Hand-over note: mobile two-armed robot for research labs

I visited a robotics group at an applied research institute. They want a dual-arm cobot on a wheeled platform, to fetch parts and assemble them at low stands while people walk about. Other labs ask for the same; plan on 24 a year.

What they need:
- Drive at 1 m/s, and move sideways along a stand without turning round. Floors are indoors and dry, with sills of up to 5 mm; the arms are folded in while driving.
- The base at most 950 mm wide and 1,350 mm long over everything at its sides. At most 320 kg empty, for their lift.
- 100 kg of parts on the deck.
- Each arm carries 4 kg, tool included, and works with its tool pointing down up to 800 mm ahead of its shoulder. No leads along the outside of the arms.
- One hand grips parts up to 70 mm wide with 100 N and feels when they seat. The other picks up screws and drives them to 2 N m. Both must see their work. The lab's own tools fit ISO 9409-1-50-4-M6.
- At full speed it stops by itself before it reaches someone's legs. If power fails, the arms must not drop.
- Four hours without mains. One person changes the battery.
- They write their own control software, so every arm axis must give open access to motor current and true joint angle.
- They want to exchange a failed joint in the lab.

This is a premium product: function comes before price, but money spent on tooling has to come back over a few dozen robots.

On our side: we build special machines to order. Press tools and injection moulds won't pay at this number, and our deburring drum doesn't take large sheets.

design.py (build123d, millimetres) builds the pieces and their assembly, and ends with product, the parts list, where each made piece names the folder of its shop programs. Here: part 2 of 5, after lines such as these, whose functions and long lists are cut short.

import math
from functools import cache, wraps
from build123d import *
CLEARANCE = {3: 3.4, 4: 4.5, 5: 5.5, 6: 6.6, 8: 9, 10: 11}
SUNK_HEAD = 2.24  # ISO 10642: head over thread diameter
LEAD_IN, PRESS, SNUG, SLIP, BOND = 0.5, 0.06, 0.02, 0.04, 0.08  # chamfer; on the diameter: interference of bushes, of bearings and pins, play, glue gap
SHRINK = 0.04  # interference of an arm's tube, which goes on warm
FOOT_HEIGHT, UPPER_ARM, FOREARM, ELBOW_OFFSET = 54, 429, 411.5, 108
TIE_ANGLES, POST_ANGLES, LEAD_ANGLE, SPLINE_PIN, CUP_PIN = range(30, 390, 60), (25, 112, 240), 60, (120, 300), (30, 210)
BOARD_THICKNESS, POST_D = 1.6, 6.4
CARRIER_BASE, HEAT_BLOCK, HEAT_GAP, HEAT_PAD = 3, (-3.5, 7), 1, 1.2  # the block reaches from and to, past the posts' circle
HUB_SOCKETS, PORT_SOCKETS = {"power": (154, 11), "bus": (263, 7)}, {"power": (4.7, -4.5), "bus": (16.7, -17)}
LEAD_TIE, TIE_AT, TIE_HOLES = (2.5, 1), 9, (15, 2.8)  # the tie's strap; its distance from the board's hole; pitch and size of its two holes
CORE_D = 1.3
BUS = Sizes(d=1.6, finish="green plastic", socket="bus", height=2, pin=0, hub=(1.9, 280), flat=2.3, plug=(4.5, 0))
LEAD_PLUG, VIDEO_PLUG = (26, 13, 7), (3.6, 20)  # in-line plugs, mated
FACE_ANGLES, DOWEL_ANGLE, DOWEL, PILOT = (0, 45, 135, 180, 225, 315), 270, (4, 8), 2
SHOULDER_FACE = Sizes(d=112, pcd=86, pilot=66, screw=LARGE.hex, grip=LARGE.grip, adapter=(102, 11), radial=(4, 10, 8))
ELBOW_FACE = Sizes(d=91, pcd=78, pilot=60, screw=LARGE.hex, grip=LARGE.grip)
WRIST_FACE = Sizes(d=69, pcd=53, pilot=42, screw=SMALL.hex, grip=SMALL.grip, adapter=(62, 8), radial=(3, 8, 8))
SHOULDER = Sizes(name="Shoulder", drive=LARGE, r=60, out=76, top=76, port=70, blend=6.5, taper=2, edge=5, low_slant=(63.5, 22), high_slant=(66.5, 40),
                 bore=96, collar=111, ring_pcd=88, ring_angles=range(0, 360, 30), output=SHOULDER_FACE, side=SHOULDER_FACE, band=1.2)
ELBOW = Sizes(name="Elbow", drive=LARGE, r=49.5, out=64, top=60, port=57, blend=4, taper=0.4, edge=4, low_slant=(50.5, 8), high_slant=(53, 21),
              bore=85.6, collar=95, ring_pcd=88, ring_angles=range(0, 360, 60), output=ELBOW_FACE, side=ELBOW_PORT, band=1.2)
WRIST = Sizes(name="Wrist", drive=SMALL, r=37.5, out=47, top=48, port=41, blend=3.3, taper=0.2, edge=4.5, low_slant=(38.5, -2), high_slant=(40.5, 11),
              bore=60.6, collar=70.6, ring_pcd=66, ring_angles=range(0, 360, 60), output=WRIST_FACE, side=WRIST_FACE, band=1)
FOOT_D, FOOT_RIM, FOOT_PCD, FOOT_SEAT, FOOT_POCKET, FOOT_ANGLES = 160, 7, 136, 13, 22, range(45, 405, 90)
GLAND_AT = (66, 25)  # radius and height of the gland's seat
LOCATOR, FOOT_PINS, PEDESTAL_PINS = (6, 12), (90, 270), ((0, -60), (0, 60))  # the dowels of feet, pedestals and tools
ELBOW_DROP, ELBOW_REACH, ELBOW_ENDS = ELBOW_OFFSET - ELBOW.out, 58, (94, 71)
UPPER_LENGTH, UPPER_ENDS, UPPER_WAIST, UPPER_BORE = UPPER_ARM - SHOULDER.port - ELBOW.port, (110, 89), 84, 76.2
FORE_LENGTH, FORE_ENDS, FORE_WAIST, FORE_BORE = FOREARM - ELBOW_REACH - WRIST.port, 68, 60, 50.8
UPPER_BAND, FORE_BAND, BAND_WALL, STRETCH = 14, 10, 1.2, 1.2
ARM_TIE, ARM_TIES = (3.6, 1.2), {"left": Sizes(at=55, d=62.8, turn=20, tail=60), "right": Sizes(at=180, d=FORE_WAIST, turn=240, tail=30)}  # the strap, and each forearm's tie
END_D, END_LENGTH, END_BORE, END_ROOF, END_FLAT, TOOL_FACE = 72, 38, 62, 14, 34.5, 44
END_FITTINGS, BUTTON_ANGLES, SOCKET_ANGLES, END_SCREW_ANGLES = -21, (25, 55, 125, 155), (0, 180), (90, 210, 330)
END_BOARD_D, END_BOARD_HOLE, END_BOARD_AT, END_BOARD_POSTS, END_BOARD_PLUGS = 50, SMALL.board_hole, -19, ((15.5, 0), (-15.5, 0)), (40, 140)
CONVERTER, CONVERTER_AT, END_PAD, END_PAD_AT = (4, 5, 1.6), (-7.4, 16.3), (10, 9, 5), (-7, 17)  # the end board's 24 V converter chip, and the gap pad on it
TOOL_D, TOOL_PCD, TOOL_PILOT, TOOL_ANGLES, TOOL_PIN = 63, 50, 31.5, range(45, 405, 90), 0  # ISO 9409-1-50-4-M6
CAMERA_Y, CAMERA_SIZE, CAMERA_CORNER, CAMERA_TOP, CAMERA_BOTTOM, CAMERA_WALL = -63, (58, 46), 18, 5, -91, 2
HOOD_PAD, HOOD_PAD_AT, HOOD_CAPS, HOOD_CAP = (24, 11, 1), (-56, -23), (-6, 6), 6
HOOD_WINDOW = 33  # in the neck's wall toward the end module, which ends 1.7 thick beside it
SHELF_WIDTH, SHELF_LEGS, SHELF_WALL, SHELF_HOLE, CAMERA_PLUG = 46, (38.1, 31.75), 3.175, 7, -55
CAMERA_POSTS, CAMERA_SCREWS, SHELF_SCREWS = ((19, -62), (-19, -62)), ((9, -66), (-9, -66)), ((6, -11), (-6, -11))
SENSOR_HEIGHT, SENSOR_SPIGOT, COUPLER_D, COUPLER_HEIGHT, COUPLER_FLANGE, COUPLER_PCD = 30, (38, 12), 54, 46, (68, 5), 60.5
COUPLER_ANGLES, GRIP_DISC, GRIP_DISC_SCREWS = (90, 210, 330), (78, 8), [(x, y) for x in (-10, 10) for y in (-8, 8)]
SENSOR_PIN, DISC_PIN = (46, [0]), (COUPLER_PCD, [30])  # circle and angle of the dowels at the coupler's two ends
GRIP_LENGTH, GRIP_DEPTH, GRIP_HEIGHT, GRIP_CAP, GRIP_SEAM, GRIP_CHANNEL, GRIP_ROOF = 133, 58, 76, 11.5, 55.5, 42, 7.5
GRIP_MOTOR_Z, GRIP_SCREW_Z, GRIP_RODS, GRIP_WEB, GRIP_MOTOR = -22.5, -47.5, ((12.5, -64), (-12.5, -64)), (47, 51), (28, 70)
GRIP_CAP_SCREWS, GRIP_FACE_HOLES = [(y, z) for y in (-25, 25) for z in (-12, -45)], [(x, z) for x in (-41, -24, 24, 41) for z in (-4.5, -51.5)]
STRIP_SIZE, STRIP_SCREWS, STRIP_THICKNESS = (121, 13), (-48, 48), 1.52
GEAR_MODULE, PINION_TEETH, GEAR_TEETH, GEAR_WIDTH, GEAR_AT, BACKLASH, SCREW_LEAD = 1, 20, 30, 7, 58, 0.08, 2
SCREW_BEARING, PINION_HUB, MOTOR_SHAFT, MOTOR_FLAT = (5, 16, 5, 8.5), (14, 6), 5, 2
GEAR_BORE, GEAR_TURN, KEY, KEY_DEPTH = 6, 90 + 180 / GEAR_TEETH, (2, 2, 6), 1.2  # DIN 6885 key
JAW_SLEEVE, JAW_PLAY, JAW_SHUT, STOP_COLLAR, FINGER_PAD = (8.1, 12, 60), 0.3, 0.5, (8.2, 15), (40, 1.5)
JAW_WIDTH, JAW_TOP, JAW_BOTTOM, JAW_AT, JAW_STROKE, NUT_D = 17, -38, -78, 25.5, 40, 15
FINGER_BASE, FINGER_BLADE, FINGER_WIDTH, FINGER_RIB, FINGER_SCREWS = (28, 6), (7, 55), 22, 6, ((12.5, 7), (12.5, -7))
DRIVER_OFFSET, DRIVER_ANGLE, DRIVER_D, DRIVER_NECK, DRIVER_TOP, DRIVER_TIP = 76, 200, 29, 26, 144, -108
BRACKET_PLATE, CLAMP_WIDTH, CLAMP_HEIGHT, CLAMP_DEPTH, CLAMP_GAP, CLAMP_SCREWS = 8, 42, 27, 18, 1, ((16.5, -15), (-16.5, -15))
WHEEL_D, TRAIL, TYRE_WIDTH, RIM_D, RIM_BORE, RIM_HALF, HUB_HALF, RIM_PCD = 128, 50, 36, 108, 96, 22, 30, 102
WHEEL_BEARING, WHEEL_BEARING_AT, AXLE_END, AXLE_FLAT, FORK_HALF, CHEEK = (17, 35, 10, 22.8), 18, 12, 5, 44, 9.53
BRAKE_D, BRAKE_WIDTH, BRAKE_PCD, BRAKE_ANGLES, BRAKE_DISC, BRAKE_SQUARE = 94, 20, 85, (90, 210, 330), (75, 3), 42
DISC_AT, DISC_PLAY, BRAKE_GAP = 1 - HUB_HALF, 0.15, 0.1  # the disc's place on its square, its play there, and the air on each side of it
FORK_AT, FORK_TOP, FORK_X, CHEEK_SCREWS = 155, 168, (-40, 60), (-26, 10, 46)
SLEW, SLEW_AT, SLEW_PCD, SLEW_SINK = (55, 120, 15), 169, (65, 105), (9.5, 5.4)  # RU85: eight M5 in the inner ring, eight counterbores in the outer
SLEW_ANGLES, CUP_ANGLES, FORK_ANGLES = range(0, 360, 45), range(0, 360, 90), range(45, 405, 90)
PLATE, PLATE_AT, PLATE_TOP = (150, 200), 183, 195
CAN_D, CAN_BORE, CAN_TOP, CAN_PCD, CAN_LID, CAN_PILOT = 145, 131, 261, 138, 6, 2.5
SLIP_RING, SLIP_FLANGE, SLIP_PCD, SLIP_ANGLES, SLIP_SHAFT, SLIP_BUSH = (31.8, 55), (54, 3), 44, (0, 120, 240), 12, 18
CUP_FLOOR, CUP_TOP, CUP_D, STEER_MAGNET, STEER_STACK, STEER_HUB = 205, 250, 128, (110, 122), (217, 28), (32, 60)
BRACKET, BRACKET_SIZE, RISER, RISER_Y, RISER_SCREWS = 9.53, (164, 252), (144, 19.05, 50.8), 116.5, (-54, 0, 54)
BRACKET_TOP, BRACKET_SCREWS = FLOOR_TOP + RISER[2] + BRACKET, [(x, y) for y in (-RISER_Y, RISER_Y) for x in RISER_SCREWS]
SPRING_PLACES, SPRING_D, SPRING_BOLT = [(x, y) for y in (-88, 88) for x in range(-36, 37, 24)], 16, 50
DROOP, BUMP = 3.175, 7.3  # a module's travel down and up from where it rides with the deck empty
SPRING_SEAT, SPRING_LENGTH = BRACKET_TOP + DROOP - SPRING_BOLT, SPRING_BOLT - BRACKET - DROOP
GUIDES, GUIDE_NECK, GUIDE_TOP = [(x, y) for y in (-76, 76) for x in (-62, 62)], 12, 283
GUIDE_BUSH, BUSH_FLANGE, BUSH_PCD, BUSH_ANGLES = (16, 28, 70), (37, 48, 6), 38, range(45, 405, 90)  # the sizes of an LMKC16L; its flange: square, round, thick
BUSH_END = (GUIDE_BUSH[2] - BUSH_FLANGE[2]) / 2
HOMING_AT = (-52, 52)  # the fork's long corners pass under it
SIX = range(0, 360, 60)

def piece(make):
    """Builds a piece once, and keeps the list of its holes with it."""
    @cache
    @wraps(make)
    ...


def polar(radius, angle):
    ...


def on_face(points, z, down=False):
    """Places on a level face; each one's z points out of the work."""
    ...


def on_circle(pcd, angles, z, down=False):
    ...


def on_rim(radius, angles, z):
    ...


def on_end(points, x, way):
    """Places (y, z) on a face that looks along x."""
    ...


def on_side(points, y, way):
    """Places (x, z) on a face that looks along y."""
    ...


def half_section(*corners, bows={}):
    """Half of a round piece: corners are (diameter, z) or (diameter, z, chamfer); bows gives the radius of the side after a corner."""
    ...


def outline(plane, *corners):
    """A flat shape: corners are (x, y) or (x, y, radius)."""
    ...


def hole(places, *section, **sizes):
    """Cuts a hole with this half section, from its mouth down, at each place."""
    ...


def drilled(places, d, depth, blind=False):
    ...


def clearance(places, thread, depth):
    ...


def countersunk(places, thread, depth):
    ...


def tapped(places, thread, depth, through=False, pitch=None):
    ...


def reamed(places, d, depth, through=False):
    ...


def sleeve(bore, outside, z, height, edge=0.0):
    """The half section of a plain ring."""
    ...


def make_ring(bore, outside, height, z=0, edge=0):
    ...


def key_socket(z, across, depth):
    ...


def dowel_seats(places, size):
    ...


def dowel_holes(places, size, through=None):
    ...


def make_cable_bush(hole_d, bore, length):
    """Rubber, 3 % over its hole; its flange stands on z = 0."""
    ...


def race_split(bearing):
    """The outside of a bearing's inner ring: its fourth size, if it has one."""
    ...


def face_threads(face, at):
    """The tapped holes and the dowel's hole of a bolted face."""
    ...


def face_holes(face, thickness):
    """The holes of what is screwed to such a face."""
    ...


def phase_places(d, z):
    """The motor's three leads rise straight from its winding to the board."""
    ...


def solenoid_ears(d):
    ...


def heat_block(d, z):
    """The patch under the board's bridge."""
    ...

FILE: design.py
@piece
def make_board_carrier(d):
    """Three posts for the board and a block that leads its heat into the lid, on a ring that is open at the solenoid."""
    height, bore = d.board_at - d.lid_top, d.post_pcd / 2 - 3.5
    post, outer, half = Vector(polar(d.post_pcd / 2, POST_ANGLES[0] - LEAD_ANGLE)), d.post_pcd / 2 + HEAT_BLOCK[1], 1.5 * d.phases[0]
    flank = post + Vector(polar(POST_D / 2, -50))
    block = outline(Plane(Rot(0, 0, LEAD_ANGLE)), (0, 0), (post.X, post.Y), (flank.X, flank.Y), (outer, -half, 1), (outer, half, 1), (0, half))  # it runs into the first post
    with BuildPart() as part:
        with BuildSketch(Plane.XY.offset(d.lid_top)):
            Circle(d.post_pcd / 2 + 3.5)
            add(block)
            fillet([v for v in vertices() if abs(math.hypot(v.X, v.Y) - d.post_pcd / 2 - 3.5) < 0.01 and v.Y > v.X], 2.4)
            Rectangle(d.post_pcd, 2 * solenoid_ears(d)[1][1] + 7, align=(Align.MAX, Align.CENTER), mode=Mode.SUBTRACT)
        extrude(amount=CARRIER_BASE)
        extrude(Pos(0, 0, d.lid_top) * block, height - HEAT_GAP)
        Cylinder(bore, 2 * d.board_at, rotation=(0, 0, 180), mode=Mode.SUBTRACT)
        with BuildSketch(Plane.XY.offset(d.lid_top)):
            with Locations(*(polar(d.post_pcd / 2, a) for a in POST_ANGLES)):
                Circle(POST_D / 2)
        extrude(amount=height)
        clearance(on_circle(d.post_pcd, POST_ANGLES, d.board_at), 3, height)
        drilled(phase_places(d, d.board_at - HEAT_GAP), d.phases[2] + 0.5, height - HEAT_GAP)
    return part.part


@piece
def make_heat_pad(d):
    foot = d.board_at - HEAT_GAP
    with BuildPart() as part:
        extrude(heat_block(d, foot), HEAT_PAD)
        drilled(phase_places(d, foot + HEAT_PAD), d.phases[2] + 0.5, HEAT_PAD)
    return part.part


def sockets(d):
    """The mouth of each socket and the way that it looks: two face the hollow shaft, and two the board's flat, where the port's leads come up."""
    hub = {f"hub {kind}": (*polar(d.board_hole / 2 + out, angle), angle + 180) for kind, (angle, out) in HUB_SOCKETS.items()}
    return hub | {f"port {kind}": (d.flat - back, aside, math.degrees(math.atan2(BUS.flat - aside, back + 1)) * (kind == "bus")) for kind, (back, aside) in PORT_SOCKETS.items()}


def brake_leads(d):
    return 2 - d.star[1] / 2 - d.solenoid[0], -2


def tie_place(d):
    return Rot(0, 0, HUB_SOCKETS["power"][0]) * Pos(d.board_hole / 2 + TIE_AT, 0, BOARD_THICKNESS)


def tie_holes(d):
    return [tie_place(d) * Pos(0, way * TIE_HOLES[0] / 2) for way in (-1, 1)]


@piece
def make_joint_board(d):
    with BuildPart() as part:
        revolve(sleeve(d.board_hole, d.board_d, 0, BOARD_THICKNESS), Axis.Z)
        split(bisect_by=Plane.YZ.offset(d.board_flat), keep=Keep.BOTTOM)
        drilled(on_circle(d.post_pcd, POST_ANGLES, BOARD_THICKNESS), 3.2, BOARD_THICKNESS)
        drilled(tie_holes(d), TIE_HOLES[1], BOARD_THICKNESS)
        drilled(phase_places(d, BOARD_THICKNESS), d.phases[1], BOARD_THICKNESS)
    return part.part


@piece
def make_board_bush(d):
    """PTFE with rounded mouths: it keeps the twisting leads off the edge of the board's hole. Its flange stands on z = 0."""
    bore, outside, end = d.board_hole - 2, d.board_hole + 0.1, -BOARD_THICKNESS - 1
    with BuildPart() as part:
        revolve(half_section((bore, end), (outside, end, 0.3), (outside, 0), (d.board_hole + 2, 0), (d.board_hole + 2, 0.8, 0.3), (bore, 0.8)), Axis.Z)
        fillet(part.edges().filter_by(GeomType.CIRCLE).group_by(SortBy.RADIUS)[0], 0.7)
    return part.part


@piece
def make_lead_tie():
    """Through the board and over the six cores, so that their twist ends before the plug."""
    (width, strap), span, height = LEAD_TIE, TIE_HOLES[0], BOARD_THICKNESS + CORE_D
    with BuildPart() as part:
        with BuildSketch(Plane.YZ):
            with Locations((0, CORE_D - height / 2)):
                RectangleRounded(span + strap, height + 2 * strap, 1.4)
                RectangleRounded(span - strap, height, 0.4, mode=Mode.SUBTRACT)
        extrude(amount=width / 2, both=True)
        with Locations((0, span / 2, CORE_D + 0.6)):
            Box(4, 3, 3)
    return part.part


@piece
def make_lead_plug():
    """Plug and socket, mated along x, with their latch."""
    length, width, height = LEAD_PLUG
    with BuildPart() as part:
        Box(*LEAD_PLUG)
        chamfer(part.edges().filter_by(Axis.X), LEAD_IN)
        with Locations((0, 0, -height / 2)):
            Box(length / 2, width / 4, 5)
    return part.part


def make_video_plug():
    return make_ring(0, *VIDEO_PLUG, -VIDEO_PLUG[1] / 2, 0.3)


# ================================================================ Arm links
def radial_screws(face, d, z):
    """The countersunk screws through a tube's end, sunk a little under its round face."""
    return on_rim(d / 2 - 0.3, [22.5 + k * 360 / face.radial[2] for k in range(face.radial[2])], z)


def far_end(length):
    return Pos(0, 0, length) * Rot(0, 180, 0)


def tube_holes(face, d, end):
    places, thread = [end * p for p in radial_screws(face, d, adapter_level(face))], face.radial[0]
    mouth = SUNK_HEAD * thread + 0.6
    bore, depth = CLEARANCE[thread], (d - face.adapter[0]) / 2 + 0.5
    hole([p * Pos(0, 0, 0.3) for p in places], (0, 0.5), (mouth + 1, 0.5), (bore, (bore - mouth) / 2), (bore, -depth), (0, -depth), d=bore, depth=depth, through=True, sink=mouth)


def adapter_level(face):
    return face.adapter[1] - face.radial[0]


@piece
def make_adapter(j):
    """Screwed to a housing's port; the arm's tube is shrunk onto it and screwed"""
    face = j.side
    outside, thickness = face.adapter
    with BuildPart() as part:
        revolve(half_section((face.pilot - 6, -PILOT, LEAD_IN), (face.pilot - SLIP, -PILOT, LEAD_IN), (face.pilot - SLIP, 0), (outside + SHRINK, 0), (outside + SHRINK, thickness, LEAD_IN),
                             (face.pilot - 6, thickness, 1)), Axis.Z)
        face_holes(face, thickness)
        tapped([p * Pos(0, 0, 0.3) for p in radial_screws(face, outside + SHRINK, adapter_level(face))], face.radial[0], face.radial[1] - 1.8)
    return part.part


@piece
def make_upper_arm():
    (low, high), top, (low_seat, high_seat) = UPPER_ENDS, UPPER_LENGTH, (SHOULDER.side.adapter[0], ELBOW.side.adapter[0])
    with BuildPart() as part:
        revolve(half_section((low_seat, 0, LEAD_IN), (low, 0), (low, UPPER_BAND), (UPPER_WAIST + 2, 105), (UPPER_WAIST, 170), (high, top - UPPER_BAND), (high, top), (high_seat, top, LEAD_IN),
                             (high_seat, top - 17), (UPPER_BORE, top - 35), (UPPER_BORE, 72), (low_seat, 17), bows={2: 450, 3: 2100, 4: 2800}), Axis.Z)
        tube_holes(SHOULDER.side, low, Location())
        tube_holes(ELBOW.side, high, far_end(top))
    return part.part


@piece
def make_forearm():
    top, seat = FORE_LENGTH, WRIST.side.adapter[0]
    with BuildPart() as part:
        revolve(half_section((seat, 0, LEAD_IN), (FORE_ENDS, 0), (FORE_ENDS, FORE_BAND), (FORE_WAIST, 120), (FORE_WAIST, top - 120), (FORE_ENDS, top - FORE_BAND), (FORE_ENDS, top),
                             (seat, top, LEAD_IN), (seat, top - 12), (FORE_BORE, top - 70), (FORE_BORE, 70), (seat, 12), bows={2: 1510, 4: 1510}), Axis.Z)
        for end in (Location(), far_end(top)):
            tube_holes(WRIST.side, FORE_ENDS, end)
    return part.part


@piece
def make_arm_tie(tie):
    width, strap = ARM_TIE
    with BuildPart() as part:
        revolve(sleeve(tie.d, tie.d + 2 * strap, 0, width), Axis.Z)
        with Locations((tie.d / 2 + strap / 2, 0, width / 2)):  # head and tail
            Box(4, 6, 6, align=(Align.MIN, Align.CENTER, Align.CENTER))
            Box(tie.tail, strap, width, align=(Align.MIN, Align.CENTER, Align.CENTER))
    return part.part


ELBOW_BOLTS = Rot(0, 0, 90)
ELBOW_END = Location(Plane((-ELBOW_REACH, 0, -ELBOW_DROP), x_dir=(0, 1, 0), z_dir=(-1, 0, 0)))


@piece
def make_elbow_blank():
    """The outside of the elbow piece: round sections between two quarter ellipses."""
    large, small = (d / 2 for d in ELBOW_ENDS)
    with BuildPart() as part:
        for angle in range(0, 91, 15):
            across, down = polar(1, angle)
            outer, inner = (Vector((ELBOW_REACH + way * large) * across - ELBOW_REACH, 0, -(ELBOW_DROP + way * small) * down) for way in (1, -1))
            with BuildSketch(Plane((outer + inner) / 2, x_dir=inner - outer, z_dir=(outer - inner).cross(Vector(0, -1, 0)))):
                Circle((outer - inner).length / 2)
        loft()
    return part.part


@piece
def make_elbow_core(end):
    """The hollow from J3's side (0) or from the forearm's (1), with a round bottom."""
    r, depth, place = ((27, 25, Rot(180, 0, 0)), (24, 36, ELBOW_END * Rot(180, 0, 0)))[end]
    with BuildPart() as part:
        revolve(place * half_section((0, -20), (2 * r, -20), (2 * r, depth), (0, depth + r), bows={2: -r}), Axis(place))
    return part.part


@piece
def make_elbow_piece():
    blank, cores, (spigot, length) = make_elbow_blank(), [make_elbow_core(end) for end in (0, 1)], WRIST.side.adapter
    with BuildPart() as part:
        add(blank)
        revolve(ELBOW_END * half_section((0, 0), (spigot + SHRINK, 0), (spigot + SHRINK, length, LEAD_IN), (0, length)), Axis(ELBOW_END))
        add(cores, mode=Mode.SUBTRACT)
        with BuildSketch():
            Circle(ELBOW_FACE.pilot / 2)
        extrude(amount=-PILOT - 0.5, mode=Mode.SUBTRACT)
        face_threads(ELBOW_FACE, ELBOW_BOLTS)
        tapped([ELBOW_END * p * Pos(0, 0, 0.3) for p in radial_screws(WRIST.side, spigot + SHRINK, adapter_level(WRIST.side))], 3, spigot / 2 - 23.5, through=True)
    return part.part


GLAND_SEAT = on_rim(GLAND_AT[0], [0], GLAND_AT[1])[0]


@piece
def make_foot():
    face, top = SHOULDER_FACE, FOOT_HEIGHT
    with BuildPart() as part:
        revolve(half_section((104, 0, 1), (FOOT_D, 0, LEAD_IN), (FOOT_D, FOOT_RIM), (face.d + 2, top), (face.pilot, top, LEAD_IN), (face.pilot, top - PILOT - 0.5),
                             (face.pilot - 6, top - PILOT - 0.5), (face.pilot - 6, top - 18), (104, top - 18)), Axis.Z)
        with BuildSketch(Plane.XY.offset(FOOT_SEAT)):
            with PolarLocations(FOOT_PCD / 2 + 10, len(FOOT_ANGLES), FOOT_ANGLES[0]):
                SlotCenterToCenter(20, FOOT_POCKET)
        extrude(amount=top, mode=Mode.SUBTRACT)
        with BuildSketch(Plane(GLAND_SEAT)):
            Circle(12.5)
        extrude(amount=20, mode=Mode.SUBTRACT)
        tapped([GLAND_SEAT], 16, 15, through=True)
        clearance(on_circle(FOOT_PCD, FOOT_ANGLES, FOOT_SEAT), 10, FOOT_SEAT)
        dowel_holes(on_circle(FOOT_PCD, FOOT_PINS, 0, down=True), LOCATOR)
        face_threads(face, Pos(0, 0, top))
    return part.part


@piece
def make_gland():
    with BuildPart() as part:  # M16 x 1.5
        revolve(half_section((10, -8), (16, -8), (16, 0), (21, 0), (21, 4), (16, 4), (16, 6), (21, 6, 1), (21, 24, 3), (10, 24)), Axis.Z)
    return part.part


# ================================================================ End module and camera
def end_screws():
    return on_rim(END_D / 2 - 0.3, END_SCREW_ANGLES, 5 - END_LENGTH)


def shelf_screws(y):
    return on_side(SHELF_SCREWS, y, -1)


def shelf_bushes():
    return on_side([(0, END_FITTINGS - 3)], -END_FLAT - SHELF_WALL, -1) + on_face([(0, CAMERA_PLUG)], SHELF_WALL - END_LENGTH)


def make_shelf_bush():
    return make_cable_bush(SHELF_HOLE, 4.5, 3)


@piece
def make_end_module():
    face, wall = WRIST_FACE, (END_D - END_BORE) / 2
    with BuildPart() as part:
        revolve(half_section((END_BORE, -END_LENGTH, LEAD_IN), (END_D, -END_LENGTH, 0.3), (END_D, 0, 1), (face.pilot, 0, 0.3), (face.pilot, -PILOT - 0.5), (20, -PILOT - 0.5, 1),
                             (20, -END_ROOF, 1), (END_BORE, -END_ROOF)), Axis.Z)
        split(bisect_by=Plane.XZ.offset(END_FLAT), keep=Keep.BOTTOM)
        face_threads(face, Location())
        tapped(shelf_screws(-END_FLAT), 3, 6)
        drilled(on_side([(0, END_FITTINGS - 3)], -END_FLAT, -1), SHELF_HOLE, wall)
        drilled(on_rim(END_D / 2, BUTTON_ANGLES, END_FITTINGS), 7, wall + 0.5)
        tapped(on_rim(END_D / 2, SOCKET_ANGLES, END_FITTINGS), 8, wall + 0.5, through=True, pitch=1)
        tapped(on_face(END_BOARD_POSTS, -END_ROOF, down=True), 3, 6.5)
        mouth = SUNK_HEAD * 3 + 0.6
        hole([p * Pos(0, 0, 0.3) for p in end_screws()], (mouth, 0), (3.4, 1.7 - mouth / 2), (3.4, -wall - 0.3), (0, -wall - 0.3), d=3.4, depth=wall + 0.3, through=True, sink=mouth)
    return part.part


@piece
def make_tool_flange():
    spigot, top = END_BORE - SLIP, 10 - END_LENGTH
    with BuildPart() as part:
        revolve(half_section((0, 6 - TOOL_FACE), (TOOL_PILOT, 6 - TOOL_FACE), (TOOL_PILOT, -TOOL_FACE, LEAD_IN), (TOOL_D, -TOOL_FACE, LEAD_IN), (TOOL_D, -END_LENGTH - 3),
                             (END_D, -END_LENGTH - 3, 1), (END_D, -END_LENGTH), (spigot, -END_LENGTH), (spigot, top, LEAD_IN), (0, top)), Axis.Z)
        tapped(on_circle(TOOL_PCD, TOOL_ANGLES, -TOOL_FACE, down=True), 6, 10)
        reamed(on_circle(TOOL_PCD, [TOOL_PIN], -TOOL_FACE, down=True), LOCATOR[0], LOCATOR[1] / 2 + 0.5)
        tapped(on_rim(spigot / 2, END_SCREW_ANGLES, 5 - END_LENGTH), 3, 6.5)
    return part.part


@piece
def make_end_board():
    with BuildPart() as part:
        revolve(sleeve(END_BOARD_HOLE, END_BOARD_D, 0, BOARD_THICKNESS), Axis.Z)
        drilled(on_face(END_BOARD_POSTS, BOARD_THICKNESS), 3.2, BOARD_THICKNESS)
    return part.part


@piece
def make_end_heat_pad():
    """It takes the heat of the 24 V converter to the roof of the end module. Drawn as it sits, with the dent that the chip presses into it."""
    with BuildPart() as part:
        with Locations((*END_PAD_AT, END_BOARD_AT + END_ROOF)):
            Box(*END_PAD, align=(Align.CENTER, Align.CENTER, Align.MIN))
        with Locations(CONVERTER_AT):
            Box(*CONVERTER, align=(Align.CENTER, Align.CENTER, Align.MAX), mode=Mode.SUBTRACT)
    return part.part


def make_board_spacer():
    return make_ring(3.2, 6, -END_ROOF - END_BOARD_AT)


@piece
def make_button():
    with BuildPart() as part:
        revolve(half_section((0, -8), (7, -8), (7, 0), (9, 0), (9, 1, 0.4), (6, 1), (6, 1.8, 0.4), (0, 1.8)), Axis.Z)
    return part.part


@piece
def make_tool_socket():
    with BuildPart() as part:  # M8 x 1
        revolve(half_section((0, -7), (8, -7), (8, 0), (10, 0), (10, 2, 0.4), (7, 2), (7, 5), (5, 5), (5, 1), (0, 1)), Axis.Z)
    return part.part


@piece
def make_camera_shelf():
    reach, height = SHELF_LEGS
    y, z, t = -END_FLAT, -END_LENGTH, SHELF_WALL
    with BuildPart() as part:
        extrude(outline(Plane.YZ, (y, z), (y, z + height), (y - t, z + height), (y - t, z + t), (y - reach, z + t), (y - reach, z)), SHELF_WIDTH / 2, both=True)
        clearance(shelf_screws(y - t), 3, t)
        clearance(on_face(CAMERA_POSTS + CAMERA_SCREWS, z + t), 3, t)
        drilled(shelf_bushes(), SHELF_HOLE, t)
    return part.part


def camera_plan(z, shrink=0.0):
    with BuildSketch(Plane.XY.offset(z)) as sketch:
        with Locations((0, CAMERA_Y)):
            RectangleRounded(CAMERA_SIZE[0] - 2 * shrink, CAMERA_SIZE[1] - 2 * shrink, CAMERA_CORNER - shrink)
    return sketch.sketch


@piece
def make_camera_dome(shrink):
    with BuildPart() as part:
        extrude(camera_plan(-END_LENGTH, shrink), CAMERA_TOP + END_LENGTH - shrink)
        fillet(part.edges().group_by(Axis.Z)[-1], CAMERA_CORNER - 2 - shrink)
    return part.part


def hood_caps():
    return on_end([(HOOD_PAD_AT[0], HOOD_PAD_AT[1] + z) for z in HOOD_CAPS], -CAMERA_SIZE[0] / 2 - HOOD_PAD[2], -1)


@piece
def make_hood_cap():
    with BuildPart() as part:
        revolve(half_section((0, -3), (HOOD_CAP + 0.2, -3, 0.3), (HOOD_CAP + 0.2, 0), (HOOD_CAP + 2.5, 0), (HOOD_CAP + 2.5, 1.5, 0.5), (0, 1.5)), Axis.Z)
    return part.part


@piece
def make_camera_hood():
    outside, inside, shelf_top = make_camera_dome(0), make_camera_dome(CAMERA_WALL), SHELF_WALL - END_LENGTH
    with BuildPart() as part:
        add(outside)
        with BuildSketch(Plane.XY.offset(-END_LENGTH)):  # the neck, round the shelf's upright leg
            with Locations((0, -41.5)):
                RectangleRounded(SHELF_WIDTH + 4.6, 22, 2)
            Circle(END_D / 2 + 0.4, mode=Mode.SUBTRACT)
        extrude(amount=SHELF_LEGS[1] + 2.3)
        with BuildSketch(Plane.YZ.offset(-CAMERA_SIZE[0] / 2 - HOOD_PAD[2])):
            with Locations(HOOD_PAD_AT):
                SlotOverall(*HOOD_PAD[:2], rotation=90)
        extrude(amount=5)
        add(inside, mode=Mode.SUBTRACT)
        drilled(hood_caps(), HOOD_CAP, 5)
        with BuildSketch(Plane.XY.offset(shelf_top)):
            with Locations(*CAMERA_POSTS):
                Circle(3.5)
        extrude(amount=35.5)
        y, t = -END_FLAT + 0.3, SHELF_WALL
        extrude(outline(Plane.YZ, (y, -END_LENGTH), (y, SHELF_LEGS[1] - END_LENGTH + 0.3), (y - t - 12, SHELF_LEGS[1] - END_LENGTH + 0.3), (y - t - 12, shelf_top),
                        (y - SHELF_LEGS[0] - 0.6, shelf_top), (y - SHELF_LEGS[0] - 0.6, -END_LENGTH)), SHELF_WIDTH / 2 + 0.3, both=True, mode=Mode.SUBTRACT)
        with Locations((0, y, -END_LENGTH)):
            Box(HOOD_WINDOW, 2 * t, SHELF_LEGS[1] + 0.3, align=(Align.CENTER, Align.CENTER, Align.MIN), mode=Mode.SUBTRACT)
        drilled(on_face(CAMERA_POSTS, shelf_top, down=True), 2.3, 9, blind=True)
    return part.part


@piece
def make_camera_shell():
    top, floor = -END_LENGTH, CAMERA_BOTTOM + 3
    with BuildPart() as part:
        loft([camera_plan(top), camera_plan(CAMERA_BOTTOM, 1)])
        fillet(part.edges().group_by(Axis.Z)[0], 2.5)
        loft([camera_plan(top, CAMERA_WALL), camera_plan(floor, CAMERA_WALL + 1)], mode=Mode.SUBTRACT)
        with BuildSketch(Plane.XY.offset(floor)):
            with Locations(*CAMERA_POSTS):
                Circle(4.6)
        extrude(amount=top - floor)
        drilled(on_face(CAMERA_POSTS, CAMERA_BOTTOM, down=True), 6.6, top - 3 - CAMERA_BOTTOM)
        clearance(on_face(CAMERA_POSTS, top), 3, 3)
        hole(on_face([(0, CAMERA_Y)], CAMERA_BOTTOM, down=True), (28.3, 0), (28.3, -1.5), (25, -1.5), (25, -3), (0, -3), d=25, depth=3, through=True)
    return part.part


def make_camera_window():
    return make_ring(0, 28, 1.5)


@piece
def make_camera():
    with BuildPart() as part:
        with Locations((0, CAMERA_Y, -END_LENGTH)):
            Box(27, 29, 26, align=(Align.CENTER, Align.CENTER, Align.MAX))
            with Locations((0, 0, -26)):  # lens and ring light
                Cylinder(8, 18, align=(Align.CENTER, Align.CENTER, Align.MAX))
            with Locations((0, 0, -44)):
                Cylinder(13, 4, align=(Align.CENTER, Align.CENTER, Align.MAX))
        drilled(on_face(CAMERA_SCREWS, -END_LENGTH), 3, 6)
    return part.part

# ================================================================ Gripper
def coupler_screws(radius):
    return on_rim(radius, COUPLER_ANGLES, -SENSOR_HEIGHT - SENSOR_SPIGOT[1] / 2)


@piece
def make_force_sensor():
    (spigot, length), low = SENSOR_SPIGOT, -SENSOR_HEIGHT
    with BuildPart() as part:
        revolve(half_section((0, low - length), (spigot - SLIP, low - length, LEAD_IN), (spigot - SLIP, low), (TOOL_D, low, 1), (TOOL_D, 0, 1), (TOOL_PILOT - SLIP, 0), (TOOL_PILOT - SLIP, 3, LEAD_IN), (0, 3)), Axis.Z)
        drilled(on_circle(TOOL_PCD, TOOL_ANGLES, low, down=True), 10.6, SENSOR_HEIGHT - 8)
        clearance(on_circle(TOOL_PCD, TOOL_ANGLES, 0), 6, 8)
        drilled(coupler_screws(spigot / 2), 4, 10)
        dowel_seats(on_circle(TOOL_PCD, [TOOL_PIN], 0), LOCATOR)
        dowel_holes(on_circle(*SENSOR_PIN, low, down=True), DOWEL)
    return part.part


@piece
def make_coupler():
    (flange, thickness), top, low = COUPLER_FLANGE, -SENSOR_HEIGHT, -SENSOR_HEIGHT - COUPLER_HEIGHT
    with BuildPart() as part:
        revolve(half_section((SENSOR_SPIGOT[0], low, LEAD_IN), (flange, low, LEAD_IN), (flange, low + thickness, LEAD_IN), (COUPLER_D, low + thickness), (COUPLER_D, top, LEAD_IN), (SENSOR_SPIGOT[0], top, LEAD_IN)), Axis.Z)
        clearance(on_circle(COUPLER_PCD, SIX, low + thickness), 3, thickness)
        clearance(coupler_screws(COUPLER_D / 2), 4, (COUPLER_D - SENSOR_SPIGOT[0]) / 2 + 0.3)
        dowel_seats(on_circle(*SENSOR_PIN, top), DOWEL)
        dowel_holes(on_circle(*DISC_PIN, low, down=True), DOWEL, thickness)
    return part.part


@piece
def make_gripper_disc():
    (d, thickness), pilot = GRIP_DISC, SENSOR_SPIGOT[0] - SLIP
    with BuildPart() as part:
        revolve(half_section((0, 0), (d, 0, LEAD_IN), (d, thickness, LEAD_IN), (pilot, thickness), (pilot, thickness + 2, LEAD_IN), (0, thickness + 2)), Axis.Z)
        tapped(on_circle(COUPLER_PCD, SIX, thickness), 3, thickness, through=True)
        dowel_seats(on_circle(*DISC_PIN, thickness), DOWEL)
        countersunk(on_face(GRIP_DISC_SCREWS, thickness + 2), 4, thickness + 2)
    return part.part


STRIP_Z = -(GRIP_SEAM + GRIP_HEIGHT) / 2
STRIP_Y = GRIP_DEPTH / 2 - 2 * STRIP_THICKNESS
GRIP_MOTOR_SCREWS = [(y, GRIP_MOTOR_Z) for y in (-10, 10)]


@piece
def make_gripper_body():
    half, side, wall = GRIP_LENGTH / 2, GRIP_DEPTH / 2, GRIP_CHANNEL / 2
    with BuildPart() as part:
        extrude(outline(Plane.YZ, (-side, 0), (side, 0), (side, -GRIP_SEAM), (STRIP_Y, -GRIP_SEAM), (STRIP_Y, -GRIP_HEIGHT), (wall, -GRIP_HEIGHT), (wall, -GRIP_ROOF), (-wall, -GRIP_ROOF),
                        (-wall, -GRIP_HEIGHT), (-STRIP_Y, -GRIP_HEIGHT), (-STRIP_Y, -GRIP_SEAM), (-side, -GRIP_SEAM)), half, both=True)
        with BuildSketch(Plane.XY.offset(-GRIP_ROOF)):  # the web that carries the motor
            with Locations((sum(GRIP_WEB) / 2, 0)):
                Rectangle(GRIP_WEB[1] - GRIP_WEB[0] + 16, GRIP_CHANNEL)
            for x in (GRIP_WEB[0] - 15, GRIP_WEB[1] + 15):
                with Locations((x, 0)):
                    RectangleRounded(30, GRIP_CHANNEL, 6.5, mode=Mode.SUBTRACT)
        extrude(amount=GRIP_ROOF + JAW_TOP + 1)
        drilled(on_end([(0, GRIP_MOTOR_Z)], GRIP_WEB[1], 1), 10, GRIP_WEB[1] - GRIP_WEB[0])
        countersunk(on_end(GRIP_MOTOR_SCREWS, GRIP_WEB[1], 1), 3, GRIP_WEB[1] - GRIP_WEB[0])
        tapped(on_face(GRIP_DISC_SCREWS, 0), 4, GRIP_ROOF, through=True)
        for way in (-1, 1):
            tapped(on_end(GRIP_CAP_SCREWS, way * half, way), 3, 9)
            tapped(on_side(GRIP_FACE_HOLES, way * side, way), 4, 4)
            tapped(on_side([(x, STRIP_Z) for x in STRIP_SCREWS], way * STRIP_Y, way), 3, STRIP_Y - wall, through=True)
    return part.part


@piece
def make_gripper_cap(socket):
    """Along z from its inner face; x is across the gripper, y up. One of the two has the motor's socket."""
    with BuildPart() as part:
        with BuildSketch():
            with Locations((0, -GRIP_HEIGHT / 2)):
                RectangleRounded(GRIP_DEPTH, GRIP_HEIGHT, 1)
        extrude(amount=GRIP_CAP)
        with Locations(*on_face(GRIP_CAP_SCREWS, GRIP_CAP)):
            Hole(3, 3.5)
        with Locations(Pos(0, GRIP_SCREW_Z, 0) * Rot(180, 0, 0)):
            CounterBoreHole(6, (SCREW_BEARING[1] - SNUG / 2) / 2, SCREW_BEARING[2], 6.5)
        clearance(on_face(GRIP_CAP_SCREWS, GRIP_CAP - 3.5), 3, GRIP_CAP - 3.5)
        reamed(on_face(GRIP_RODS, 0, down=True), 8, 6.5)
        if socket:
            tapped(on_face([(0, -17)], GRIP_CAP), 8, GRIP_CAP, through=True, pitch=1)
    return part.part


@piece
def make_strip(length, height):
    with BuildPart() as part:
        with BuildSketch():
            RectangleRounded(length, height, 1)
        extrude(amount=STRIP_THICKNESS)
        clearance(on_face([(x, 0) for x in STRIP_SCREWS], STRIP_THICKNESS), 3, STRIP_THICKNESS)
    return part.part


def make_guide_cover():
    return make_strip(GRIP_LENGTH - 1, GRIP_HEIGHT - GRIP_SEAM - 0.6)


def make_guide_rod():
    return make_ring(0, 7.97, GRIP_LENGTH + 12)


def make_stop_collar():
    """The left jaw opens against it, before the right one meets the gear."""
    return make_ring(*STOP_COLLAR, GRIP_LENGTH / 2 - JAW_SHUT - JAW_STROKE - JAW_WIDTH)


def make_ball_nut():
    return make_ring(8.1, NUT_D - SLIP, JAW_WIDTH)


def make_jaw_sleeve():
    bore, outside, length = JAW_SLEEVE
    return make_ring(bore, outside + PRESS, length, 0, 0.3)


@piece
def make_key():
    with BuildPart() as part:
        with Locations((GEAR_BORE / 2 - KEY_DEPTH, 0, GEAR_WIDTH / 2)):
            Box(*KEY, align=(Align.MIN, Align.CENTER, Align.CENTER))
    return part.part


@piece
def make_gripper_motor_shaft():
    length = GEAR_AT + GEAR_WIDTH - GRIP_WEB[0]
    with BuildPart() as part:
        revolve(sleeve(0, MOTOR_SHAFT - SNUG, -7.9, length + 7.9), Axis.Z)
        with Locations((0, -MOTOR_FLAT, 4)):
            Box(MOTOR_SHAFT, MOTOR_SHAFT, length, align=(Align.CENTER, Align.MAX, Align.MIN), mode=Mode.SUBTRACT)
    return part.part


@piece
def make_set_screw():
    with BuildPart() as part:  # ISO 4026, M3 x 5, standing on its point
        revolve(sleeve(0, 3, 0, 5, 0.5), Axis.Z)
        extrude(key_socket(5, 1.5, 2), 2, mode=Mode.SUBTRACT)
    return part.part


@piece
def make_jaw():
    """Its long sleeve runs on one rod and passes through the other jaw; the channel's walls keep it upright."""
    own, other = on_end(GRIP_RODS, JAW_WIDTH, 1)
    with BuildPart() as part:
        with Locations((0, 0, JAW_BOTTOM)):
            Box(JAW_WIDTH, GRIP_CHANNEL - JAW_PLAY, JAW_TOP - JAW_BOTTOM, align=(Align.MIN, Align.CENTER, Align.MIN))
        reamed(on_end([(0, GRIP_SCREW_Z)], JAW_WIDTH, 1), NUT_D, JAW_WIDTH, through=True)
        reamed([own], JAW_SLEEVE[1], JAW_WIDTH, through=True)
        drilled([other], JAW_SLEEVE[1] + 0.5, JAW_WIDTH)
        tapped(on_face(FINGER_SCREWS, JAW_BOTTOM, down=True), 3, 6.9)
    return part.part


@piece
def make_finger():
    (base, foot), (blade, length), face = FINGER_BASE, FINGER_BLADE, FINGER_PAD[1]
    with BuildPart() as part:
        extrude(outline(Plane.XZ, (face, 0), (base, 0), (base, -foot), (blade, -foot, 2.5), (blade, -length), (face, -length)), FINGER_WIDTH / 2, both=True)
        extrude(outline(Plane.XZ, (face, 0), (base, 0), (base, -foot), (blade + 12, -foot, 2.5), (blade + 12, -foot - 12), (blade, 3 - length, 6), (blade, -length), (face, -length)), FINGER_RIB / 2, both=True)
        clearance(on_face(FINGER_SCREWS, 0), 3, foot)
    return part.part


@piece
def make_finger_pad():
    with BuildPart() as part:
        with BuildSketch():
            RectangleRounded(FINGER_PAD[0], FINGER_WIDTH, 1)
        extrude(amount=FINGER_PAD[1])
    return part.part


@piece
def make_gear(teeth, bore, hub=None):
    """A 20 degree involute spur gear; a hub has a set screw, a gear without one a keyway."""
    pitch, pressure = GEAR_MODULE * teeth / 2, math.radians(20)
    base, root, tip = pitch * math.cos(pressure), pitch - 1.25 * GEAR_MODULE, pitch + GEAR_MODULE
    involute = lambda r: math.tan(a := math.acos(min(base / r, 1))) - a
    half = lambda r: math.degrees((math.pi * GEAR_MODULE / 2 - BACKLASH) / (2 * pitch) + involute(pitch) - involute(r))
    radii = [base + (tip - base) * k / 4 for k in range(5)]
    with BuildPart() as part:
        with BuildSketch():
            with BuildLine():
                for middle in (k * 360 / teeth for k in range(teeth)):
                    for way in (-1, 1):
                        Line(polar(root, middle + way * half(base)), polar(base, middle + way * half(base)))
                        Spline(*(polar(r, middle + way * half(r)) for r in radii))
                    RadiusArc(polar(tip, middle - half(tip)), polar(tip, middle + half(tip)), -tip)
                    RadiusArc(polar(root, middle + half(base)), polar(root, middle + 360 / teeth - half(base)), -root)
            make_face()
        extrude(amount=GEAR_WIDTH)
        if hub:
            revolve(sleeve(0, hub[0], -hub[1], hub[1]), Axis.Z)
        reamed([Pos(0, 0, GEAR_WIDTH)], bore, GEAR_WIDTH + (hub[1] if hub else 0), through=True)
        if hub:
            tapped(on_rim(hub[0] / 2, [0], -hub[1] / 2), 3, hub[0] / 2 - MOTOR_FLAT + 0.1, through=True)
        else:
            Box(bore / 2 + 1, KEY[1] + SLIP, GEAR_WIDTH, align=(Align.MIN, Align.CENTER, Align.MIN), mode=Mode.SUBTRACT)
    return part.part


@piece
def make_ball_screw():
    """Along z: a left and a right thread of 8 mm, the gear's seat with its keyway, and a journal at each end."""
    end, journal = GRIP_LENGTH / 2, SCREW_BEARING[0] + 0.005  # k5
    with BuildPart() as part:
        revolve(half_section((0, -end - 5), (journal, -end - 5, 0.3), (journal, -end), (6.5, -end), (6.5, -GEAR_AT), (8, -GEAR_AT), (8, GEAR_AT), (GEAR_BORE - SLIP, GEAR_AT), (GEAR_BORE - SLIP, end),
                             (journal, end), (journal, end + 5, 0.3), (0, end + 5)), Axis.Z)
        with Locations(Pos(0, 0, GEAR_AT + GEAR_WIDTH / 2) * Rot(0, 0, GEAR_TURN) * Pos(GEAR_BORE / 2 - KEY_DEPTH, 0)):
            Box(*KEY, align=(Align.MIN, Align.CENTER, Align.CENTER), mode=Mode.SUBTRACT)
    return part.part


@piece
def make_gripper_motor():
    with BuildPart() as part:
        revolve(half_section((MOTOR_SHAFT + 0.2, -8), (0, -8), (0, -GRIP_MOTOR[1]), (GRIP_MOTOR[0], -GRIP_MOTOR[1], 1), (GRIP_MOTOR[0], 0), (9.9, 0), (9.9, 2), (MOTOR_SHAFT + 0.2, 2)), Axis.Z)
        drilled(on_face([(y, 0) for y, z in GRIP_MOTOR_SCREWS], 0), 3, 5)
    return part.part


@piece
def make_angle_plug():
    with BuildPart() as part:  # M8 x 1, with its cable leaving along +y
        revolve(half_section((0, -8), (8, -8), (8, 0), (11, 0), (11, 9, 0.5), (9, 9), (9, 27, 1), (0, 27)), Axis.Z)
        with BuildSketch(Plane.XZ):
            with Locations((0, 21)):
                Circle(4)
        extrude(amount=-30)
    return part.part


# ================================================================ Screwdriver
@piece
def make_driver_bracket():
    half, split_at = CLAMP_WIDTH / 2, DRIVER_OFFSET - CLAMP_GAP / 2
    with BuildPart() as part:
        with BuildSketch():
            Circle(TOOL_D / 2)
            Rectangle(split_at, CLAMP_WIDTH - 12, align=(Align.MIN, Align.CENTER))
            with Locations((split_at, 0)):
                Rectangle(CLAMP_DEPTH + 8, CLAMP_WIDTH, align=(Align.MAX, Align.CENTER))
            fillet([v for v in vertices() if abs(abs(v.Y) - half + 6) < 0.01], 3.5)
        extrude(amount=-BRACKET_PLATE)
        with Locations((split_at, 0, -BRACKET_PLATE)):
            Box(CLAMP_DEPTH + 8, CLAMP_WIDTH, CLAMP_HEIGHT - BRACKET_PLATE, align=(Align.MAX, Align.CENTER, Align.MAX))
        Cylinder((TOOL_PILOT - SLIP) / 2, 3, align=(Align.CENTER, Align.CENTER, Align.MIN))
        with Locations((DRIVER_OFFSET, 0)):
            Hole(DRIVER_NECK / 2)
        clearance(on_circle(TOOL_PCD, [a - DRIVER_ANGLE for a in TOOL_ANGLES], 0), 6, BRACKET_PLATE)
        reamed(on_circle(TOOL_PCD, [TOOL_PIN - DRIVER_ANGLE], 0), LOCATOR[0] - SNUG, BRACKET_PLATE, through=True)
        tapped(on_end(CLAMP_SCREWS, split_at, 1), 4, 9)
    return part.part


@piece
def make_driver_cap():
    start = DRIVER_OFFSET + CLAMP_GAP / 2
    with BuildPart() as part:
        with Locations((start, 0)):
            Box(CLAMP_DEPTH - 1, CLAMP_WIDTH, CLAMP_HEIGHT, align=(Align.MIN, Align.CENTER, Align.MAX))
        with Locations((DRIVER_OFFSET, 0)):
            Hole(DRIVER_NECK / 2)
        clearance(on_end(CLAMP_SCREWS, start + CLAMP_DEPTH - 1, 1), 4, CLAMP_DEPTH - 1)
    return part.part


DRIVER_STEP, DRIVER_NOSE = 16, -71


@piece
def make_driver_body():
    with BuildPart() as part:
        revolve(half_section((0, DRIVER_STEP), (DRIVER_D - 2, DRIVER_STEP), (DRIVER_D - 2, DRIVER_STEP + 30), (DRIVER_D, DRIVER_STEP + 45), (DRIVER_D, DRIVER_TOP - 25),
                             (DRIVER_D - 4, DRIVER_TOP - 10), (14, DRIVER_TOP - 10), (12, DRIVER_TOP), (0, DRIVER_TOP)), Axis.Z)
    return part.part


@piece
def make_driver_nose():
    with BuildPart() as part:
        revolve(half_section((0, -20), (6.1, -20), (6.1, DRIVER_NOSE), (19, DRIVER_NOSE, 1), (19, -CLAMP_HEIGHT - 1), (DRIVER_NECK, -CLAMP_HEIGHT - 1, 0.5), (DRIVER_NECK, DRIVER_STEP), (0, DRIVER_STEP)), Axis.Z)
        drilled(on_rim(9.5, [0], DRIVER_NOSE + 9), 5, 5)
    return part.part


@piece
def make_driver_spindle():
    with BuildPart() as part:  # bit holder, with a bit of 4 mm
        revolve(half_section((0, DRIVER_TIP), (1.5, DRIVER_TIP), (4, DRIVER_TIP + 3), (4, DRIVER_NOSE - 17), (13, DRIVER_NOSE - 17, 1.5), (13, DRIVER_NOSE - 0.2), (6, DRIVER_NOSE - 0.2), (6, -20.1), (0, -20.1)), Axis.Z)
    return part.part


@piece
def make_air_elbow():
    with BuildPart() as part:  # M5, for a 6 mm tube that leaves along -x; none is plugged in, and the bit's magnet holds the screw
        revolve(half_section((0, -4), (5, -4), (5, 0), (8, 0), (8, 7), (11, 7), (11, 22, 1), (0, 22)), Axis.Z)
        with BuildSketch(Plane.YZ):
            with Locations((0, 15)):
                Circle(5)
        extrude(amount=-16)
    return part.part


@piece
def make_caster_plate():
    with BuildPart() as part:
        with BuildSketch(Plane.XY.offset(PLATE_AT)):
            RectangleRounded(*PLATE, 6)
            Circle(42, mode=Mode.SUBTRACT)
        extrude(amount=PLATE_TOP - PLATE_AT)
        revolve(sleeve(84, CAN_BORE - 2 * SLIP, PLATE_TOP, CAN_PILOT), Axis.Z)  # centres the can, and with it the stator
        reamed(on_face(GUIDES, PLATE_TOP), GUIDE_NECK, PLATE_TOP - PLATE_AT, through=True)
        with Locations(*on_face(SPRING_PLACES, PLATE_TOP)):
            Hole(SPRING_D / 2 + 0.5, PLATE_TOP - SPRING_SEAT)
        with BuildSketch(Plane.XY.offset(PLATE_AT)):
            Circle(SLEW[1] / 2 + 0.02)
        extrude(amount=SLEW_AT + SLEW[2] - PLATE_AT, mode=Mode.SUBTRACT)
        tapped(on_face(SPRING_PLACES, SPRING_SEAT), 6, SPRING_SEAT - PLATE_AT, through=True)
        tapped(on_circle(SLEW_PCD[1], SLEW_ANGLES, PLATE_TOP + CAN_PILOT), 5, PLATE_TOP + CAN_PILOT - SLEW_AT - SLEW[2], through=True)
        tapped(on_circle(CAN_PCD, SIX, PLATE_TOP), 4, PLATE_TOP - PLATE_AT, through=True)
        tapped(on_face([HOMING_AT], PLATE_AT, down=True), 3, 7)
    return part.part


@piece
def make_slew_ring(outer):
    middle = race_split(SLEW)
    with BuildPart() as part:
        revolve(sleeve(*((middle + 0.2, SLEW[1]) if outer else (SLEW[0], middle)), SLEW_AT, SLEW[2], 0.5), Axis.Z)
        drilled(on_circle(SLEW_PCD[outer], SLEW_ANGLES, SLEW_AT, down=True), CLEARANCE[5] if outer else 5, SLEW[2])
        if outer:
            drilled(on_circle(SLEW_PCD[outer], SLEW_ANGLES, SLEW_AT, down=True), *SLEW_SINK)
    return part.part


def cheek_screws(way, y):
    return on_side([(x, (FORK_AT + FORK_TOP) / 2) for x in CHEEK_SCREWS], way * y, way)


@piece
def make_fork_plate():
    with BuildPart() as part:
        with Locations((FORK_X[0], 0, FORK_AT)):
            Box(FORK_X[1] - FORK_X[0], 2 * FORK_HALF, FORK_TOP - FORK_AT, align=(Align.MIN, Align.CENTER, Align.MIN))
        with BuildSketch(Plane.XY.offset(FORK_TOP)):
            Circle(38)
        extrude(amount=SLEW_AT - FORK_TOP)
        with BuildSketch(Plane.XY.offset(SLEW_AT)):
            Circle((SLEW[0] - SLIP) / 2)
        extrude(amount=2)
        drilled([Pos(0, 0, SLEW_AT + 2)], SLIP_BUSH, SLEW_AT + 2 - FORK_AT)
        clearance(on_circle(SLEW_PCD[0], FORK_ANGLES, SLEW_AT), 5, SLEW_AT - FORK_AT)
        for way in (-1, 1):
            tapped(cheek_screws(way, FORK_HALF), 6, 12.5)
    return part.part


@piece
def make_fork_cheek():
    """Flat; its x is the caster's, its y is the height."""
    axle, level = WHEEL_D / 2, (FORK_AT + FORK_TOP) / 2
    with BuildPart() as part:
        extrude(outline(Plane.XY, (FORK_X[0], FORK_TOP, 2), (FORK_X[0], FORK_AT - 8, 10), (TRAIL - 43, axle - 32, 12), (TRAIL + 47, axle - 32, 12), (TRAIL + 47, axle, 40), (FORK_X[1], FORK_TOP, 2)), CHEEK)
        clearance([Pos(TRAIL, axle) * p for p in on_circle(BRAKE_PCD, BRAKE_ANGLES, CHEEK)], 5, CHEEK)
        clearance(on_face([(x, level) for x in CHEEK_SCREWS], CHEEK), 6, CHEEK)
        with BuildSketch():  # the axle's hole, with a flat on top that takes the motor's torque
            with Locations((TRAIL, axle)):
                Circle(AXLE_END / 2 + 0.15)
            split(bisect_by=Plane.XZ.offset(-axle - AXLE_FLAT), keep=Keep.TOP)
        extrude(amount=CHEEK, mode=Mode.SUBTRACT)
    return part.part


@piece
def make_rotor_cup():
    foot, pilot, seat = SLEW_AT + SLEW[2], SLEW[0] - SLIP, STEER_MAGNET[1] + BOND
    with BuildPart() as part:
        revolve(half_section((40, foot - 2, LEAD_IN), (pilot, foot - 2, LEAD_IN), (pilot, foot), (76, foot), (76, CUP_FLOOR - 4), (CUP_D, CUP_FLOOR - 4, LEAD_IN), (CUP_D, CUP_TOP), (seat, CUP_TOP, LEAD_IN),
                             (seat, STEER_STACK[0]), (seat - 3, STEER_STACK[0]), (seat - 3, CUP_FLOOR), (40, CUP_FLOOR, LEAD_IN)), Axis.Z)
        clearance(on_circle(SLEW_PCD[0], CUP_ANGLES, CUP_FLOOR), 5, CUP_FLOOR - foot)
    return part.part


@piece
def make_motor_can():
    with BuildPart() as part:
        revolve(sleeve(CAN_BORE, CAN_D, PLATE_TOP, CAN_TOP - PLATE_TOP, LEAD_IN), Axis.Z)
        clearance(on_circle(CAN_PCD, SIX, CAN_TOP), 4, CAN_TOP - PLATE_TOP)
    return part.part


@piece
def make_can_lid():
    (bore, hub), (foot, stack), top, spigot = STEER_HUB, STEER_STACK, CAN_TOP + CAN_LID, CAN_BORE - SLIP
    with BuildPart() as part:
        revolve(half_section((bore, foot - 1, 1), (hub - BOND, foot - 1, LEAD_IN), (hub - BOND, foot + stack), (hub + 4, foot + stack), (hub + 4, CAN_TOP - 2), (spigot, CAN_TOP - 2, LEAD_IN),
                             (spigot, CAN_TOP), (CAN_D, CAN_TOP), (CAN_D, top, 1), (bore, top, 2)), Axis.Z)
        clearance(on_circle(CAN_PCD, SIX, top), 4, CAN_LID)
        drilled(on_circle(86, [180], top), 8, CAN_LID + 2)
        drilled(on_circle(118, [150], top), 5, CAN_LID + 2)
        tapped(on_circle(SLIP_PCD, SLIP_ANGLES, top), 4, 8.5)
    return part.part


@piece
def make_slip_ring():
    """The wheel's motor, brake and encoder are fed through it, so the fork swivels without end."""
    (d, length), (flange, thickness), seat = SLIP_RING, SLIP_FLANGE, CAN_TOP + CAN_LID
    with BuildPart() as part:
        revolve(half_section((0, seat - 20), (SLIP_SHAFT + 0.2, seat - 20), (SLIP_SHAFT + 0.2, seat - length), (d, seat - length, 1), (d, seat), (flange, seat), (flange, seat + thickness), (0, seat + thickness)), Axis.Z)
        clearance(on_circle(SLIP_PCD, SLIP_ANGLES, seat + thickness), 4, thickness)
    return part.part


def make_slip_ring_rotor():
    return make_ring(0, SLIP_SHAFT, CAN_TOP + CAN_LID - 20.1 - FORK_AT, FORK_AT, LEAD_IN)


def make_slip_ring_bush():
    """The fork turns the slip ring's rotor through rubber, which spares its bearings."""
    return make_cable_bush(SLIP_BUSH, SLIP_SHAFT - 0.3, 12)


@piece
def make_inner_stator(bore, outside, z, stack, turns):
    with BuildPart() as part:
        revolve(sleeve(bore, outside, z, stack), Axis.Z)
        for level in (z - turns, z + stack):
            revolve(sleeve(bore + 0.3 * (outside - bore), outside - 4, level, turns, 1), Axis.Z)
    return part.part


def make_steering_stator():
    return make_inner_stator(STEER_HUB[1], STEER_MAGNET[0] - 1, *STEER_STACK, 5)


def make_steering_rotor():
    return make_ring(*STEER_MAGNET, STEER_STACK[1], STEER_STACK[0])


def make_steering_encoder_ring():
    return make_ring(CUP_D - 12, CUP_D, 3, CUP_TOP)


def make_wheel_stator():
    return make_inner_stator(24, RIM_BORE - 10, -12, 24, 4)


def make_wheel_rotor():
    return make_ring(RIM_BORE - 9, RIM_BORE, 24, -12)


def make_wheel_encoder_ring():
    return make_ring(36, 41, 2, WHEEL_BEARING_AT - 2)


@piece
def make_read_head():
    with BuildPart() as part:
        with Locations((*polar(59, 150), CAN_TOP - 2)):
            Box(9, 14, 5, rotation=(0, 0, 150), align=(Align.CENTER, Align.CENTER, Align.MAX))
    return part.part


@piece
def make_wheel_read_head():
    with BuildPart() as part:
        with Locations((17, 0, 12)):
            Box(7, 8, 3.5, align=(Align.CENTER, Align.CENTER, Align.MIN))
    return part.part


@piece
def make_homing_switch():
    with BuildPart() as part:
        with Locations((*HOMING_AT, PLATE_AT)):
            Box(12, 18, 6, align=(Align.CENTER, Align.CENTER, Align.MAX))
        clearance(on_face([HOMING_AT], PLATE_AT), 3, 6)
    return part.part


def bush_screws(z):
    return [Pos(*guide) * p for guide in GUIDES for p in on_circle(BUSH_PCD, BUSH_ANGLES, z)]


@piece
def make_spring_bracket():
    """One flat frame round the motor carries all four guide bushes; each is screwed down where its shaft puts it."""
    with BuildPart() as part:
        with BuildSketch(Plane.XY.offset(BRACKET_TOP)):
            RectangleRounded(*BRACKET_SIZE, 8)
            Circle(CAN_D / 2 + 1.5, mode=Mode.SUBTRACT)
            with Locations(*GUIDES):
                Circle(GUIDE_BUSH[1] / 2 + 0.5, mode=Mode.SUBTRACT)
        extrude(amount=-BRACKET)
        tapped(bush_screws(BRACKET_TOP), 4, BRACKET, through=True)
        clearance(on_face(SPRING_PLACES, BRACKET_TOP), 8, BRACKET)
        clearance(on_face(BRACKET_SCREWS, BRACKET_TOP), 6, BRACKET)
    return part.part


@piece
def make_riser():
    with BuildPart() as part:
        Box(*RISER, align=(Align.CENTER, Align.CENTER, Align.MIN))
        clearance(on_face([(x, 0) for x in RISER_SCREWS], RISER[2]), 6, RISER[2])
    return part.part


def make_spring(kind):
    return make_ring(SPRING_D - 2 * kind.wire, SPRING_D, SPRING_LENGTH)


@piece
def make_guide_shaft():
    d, neck, end = GUIDE_BUSH[0] - 0.03, GUIDE_NECK - SNUG, PLATE_AT + 0.5
    with BuildPart() as part:
        revolve(half_section((0, end), (neck, end, LEAD_IN), (neck, PLATE_TOP), (d, PLATE_TOP), (d, GUIDE_TOP, 1), (0, GUIDE_TOP)), Axis.Z)
        drilled(on_face([(0, 0)], end, down=True), 8, 20)
    return part.part


@piece
def make_guide_bush():
    """A long plain bush, lined with PTFE at both ends: four of them take the moment of the trailing wheel and its brake, and damp the springs."""
    (bore, outside, length), (square, d, thickness) = GUIDE_BUSH, BUSH_FLANGE
    with BuildPart() as part:
        with BuildSketch():
            Circle(d / 2)
            Rectangle(square, square, mode=Mode.INTERSECT)
            Circle(outside / 2 - 1, mode=Mode.SUBTRACT)
        extrude(amount=thickness)
        revolve(sleeve(bore, outside, -BUSH_END, length, LEAD_IN), Axis.Z)
        clearance(on_circle(BUSH_PCD, BUSH_ANGLES, thickness), 4, thickness)
    return part.part


def make_bump_ring():
    return make_ring(GUIDE_BUSH[0] - 0.3, 25, BRACKET_TOP - BUSH_END - BUMP - PLATE_TOP)


def hub_side(way):
    """The corners of the wheel's side that holds a bearing, from the inside round to the outside."""
    seat, at = WHEEL_BEARING[1] - SNUG, WHEEL_BEARING_AT
    return [(d, way * z, *c) for d, z, *c in ((seat, at, LEAD_IN), (seat, at + WHEEL_BEARING[2]), (seat - 5, at + WHEEL_BEARING[2]), (seat - 5, HUB_HALF), (WHEEL_BEARING[1] + 12, HUB_HALF, 1))]


@piece
def make_rim():
    with BuildPart() as part:
        revolve(half_section(*hub_side(-1), (WHEEL_BEARING[1] + 12, -RIM_HALF - 1), (RIM_D + 4, -RIM_HALF - 1, 1), (RIM_D + 4, -TYRE_WIDTH / 2), (RIM_D, -TYRE_WIDTH / 2), (RIM_D, RIM_HALF, 1),
                             (RIM_BORE + BOND, RIM_HALF, LEAD_IN), (RIM_BORE + BOND, -12), (RIM_BORE - 3, -12), (RIM_BORE - 3, -WHEEL_BEARING_AT)), Axis.Z)
        with BuildSketch(Plane.XY.offset(-HUB_HALF)):  # the square for the brake's disc
            Circle(BRAKE_SQUARE)
            Rectangle(BRAKE_SQUARE, BRAKE_SQUARE, rotation=45, mode=Mode.SUBTRACT)
        extrude(amount=HUB_HALF - RIM_HALF - 1, mode=Mode.SUBTRACT)
        tapped(on_circle(RIM_PCD, SIX, RIM_HALF), 3, 8)
    return part.part


def brake_screws(z):
    return on_circle(BRAKE_PCD, [-a for a in BRAKE_ANGLES], z, down=True)


@piece
def make_wheel_brake():
    """On the fork's cheek. Its springs clamp the disc with 10 N m whenever its coil has no current."""
    (disc, thickness), bore = BRAKE_DISC, WHEEL_BEARING[1] + 15
    with BuildPart() as part:
        revolve(sleeve(bore, BRAKE_D, -FORK_HALF, BRAKE_WIDTH, LEAD_IN), Axis.Z)
        revolve(sleeve(0, disc + 1, DISC_AT - BRAKE_GAP, thickness + 2 * BRAKE_GAP), Axis.Z, mode=Mode.SUBTRACT)
        drilled(brake_screws(-FORK_HALF), 5, 9)
    return part.part


@piece
def make_brake_disc():
    """It floats on the rim's square, with 1 mm or more to go either way, so both its faces grip wherever the wheel's bearings put the rim."""
    (disc, thickness), square = BRAKE_DISC, BRAKE_SQUARE + DISC_PLAY
    with BuildPart() as part:
        with BuildSketch(Plane.XY.offset(DISC_AT)):
            Circle(disc / 2)
            RectangleRounded(square, square, 6, rotation=45, mode=Mode.SUBTRACT)
        extrude(amount=thickness)
    return part.part
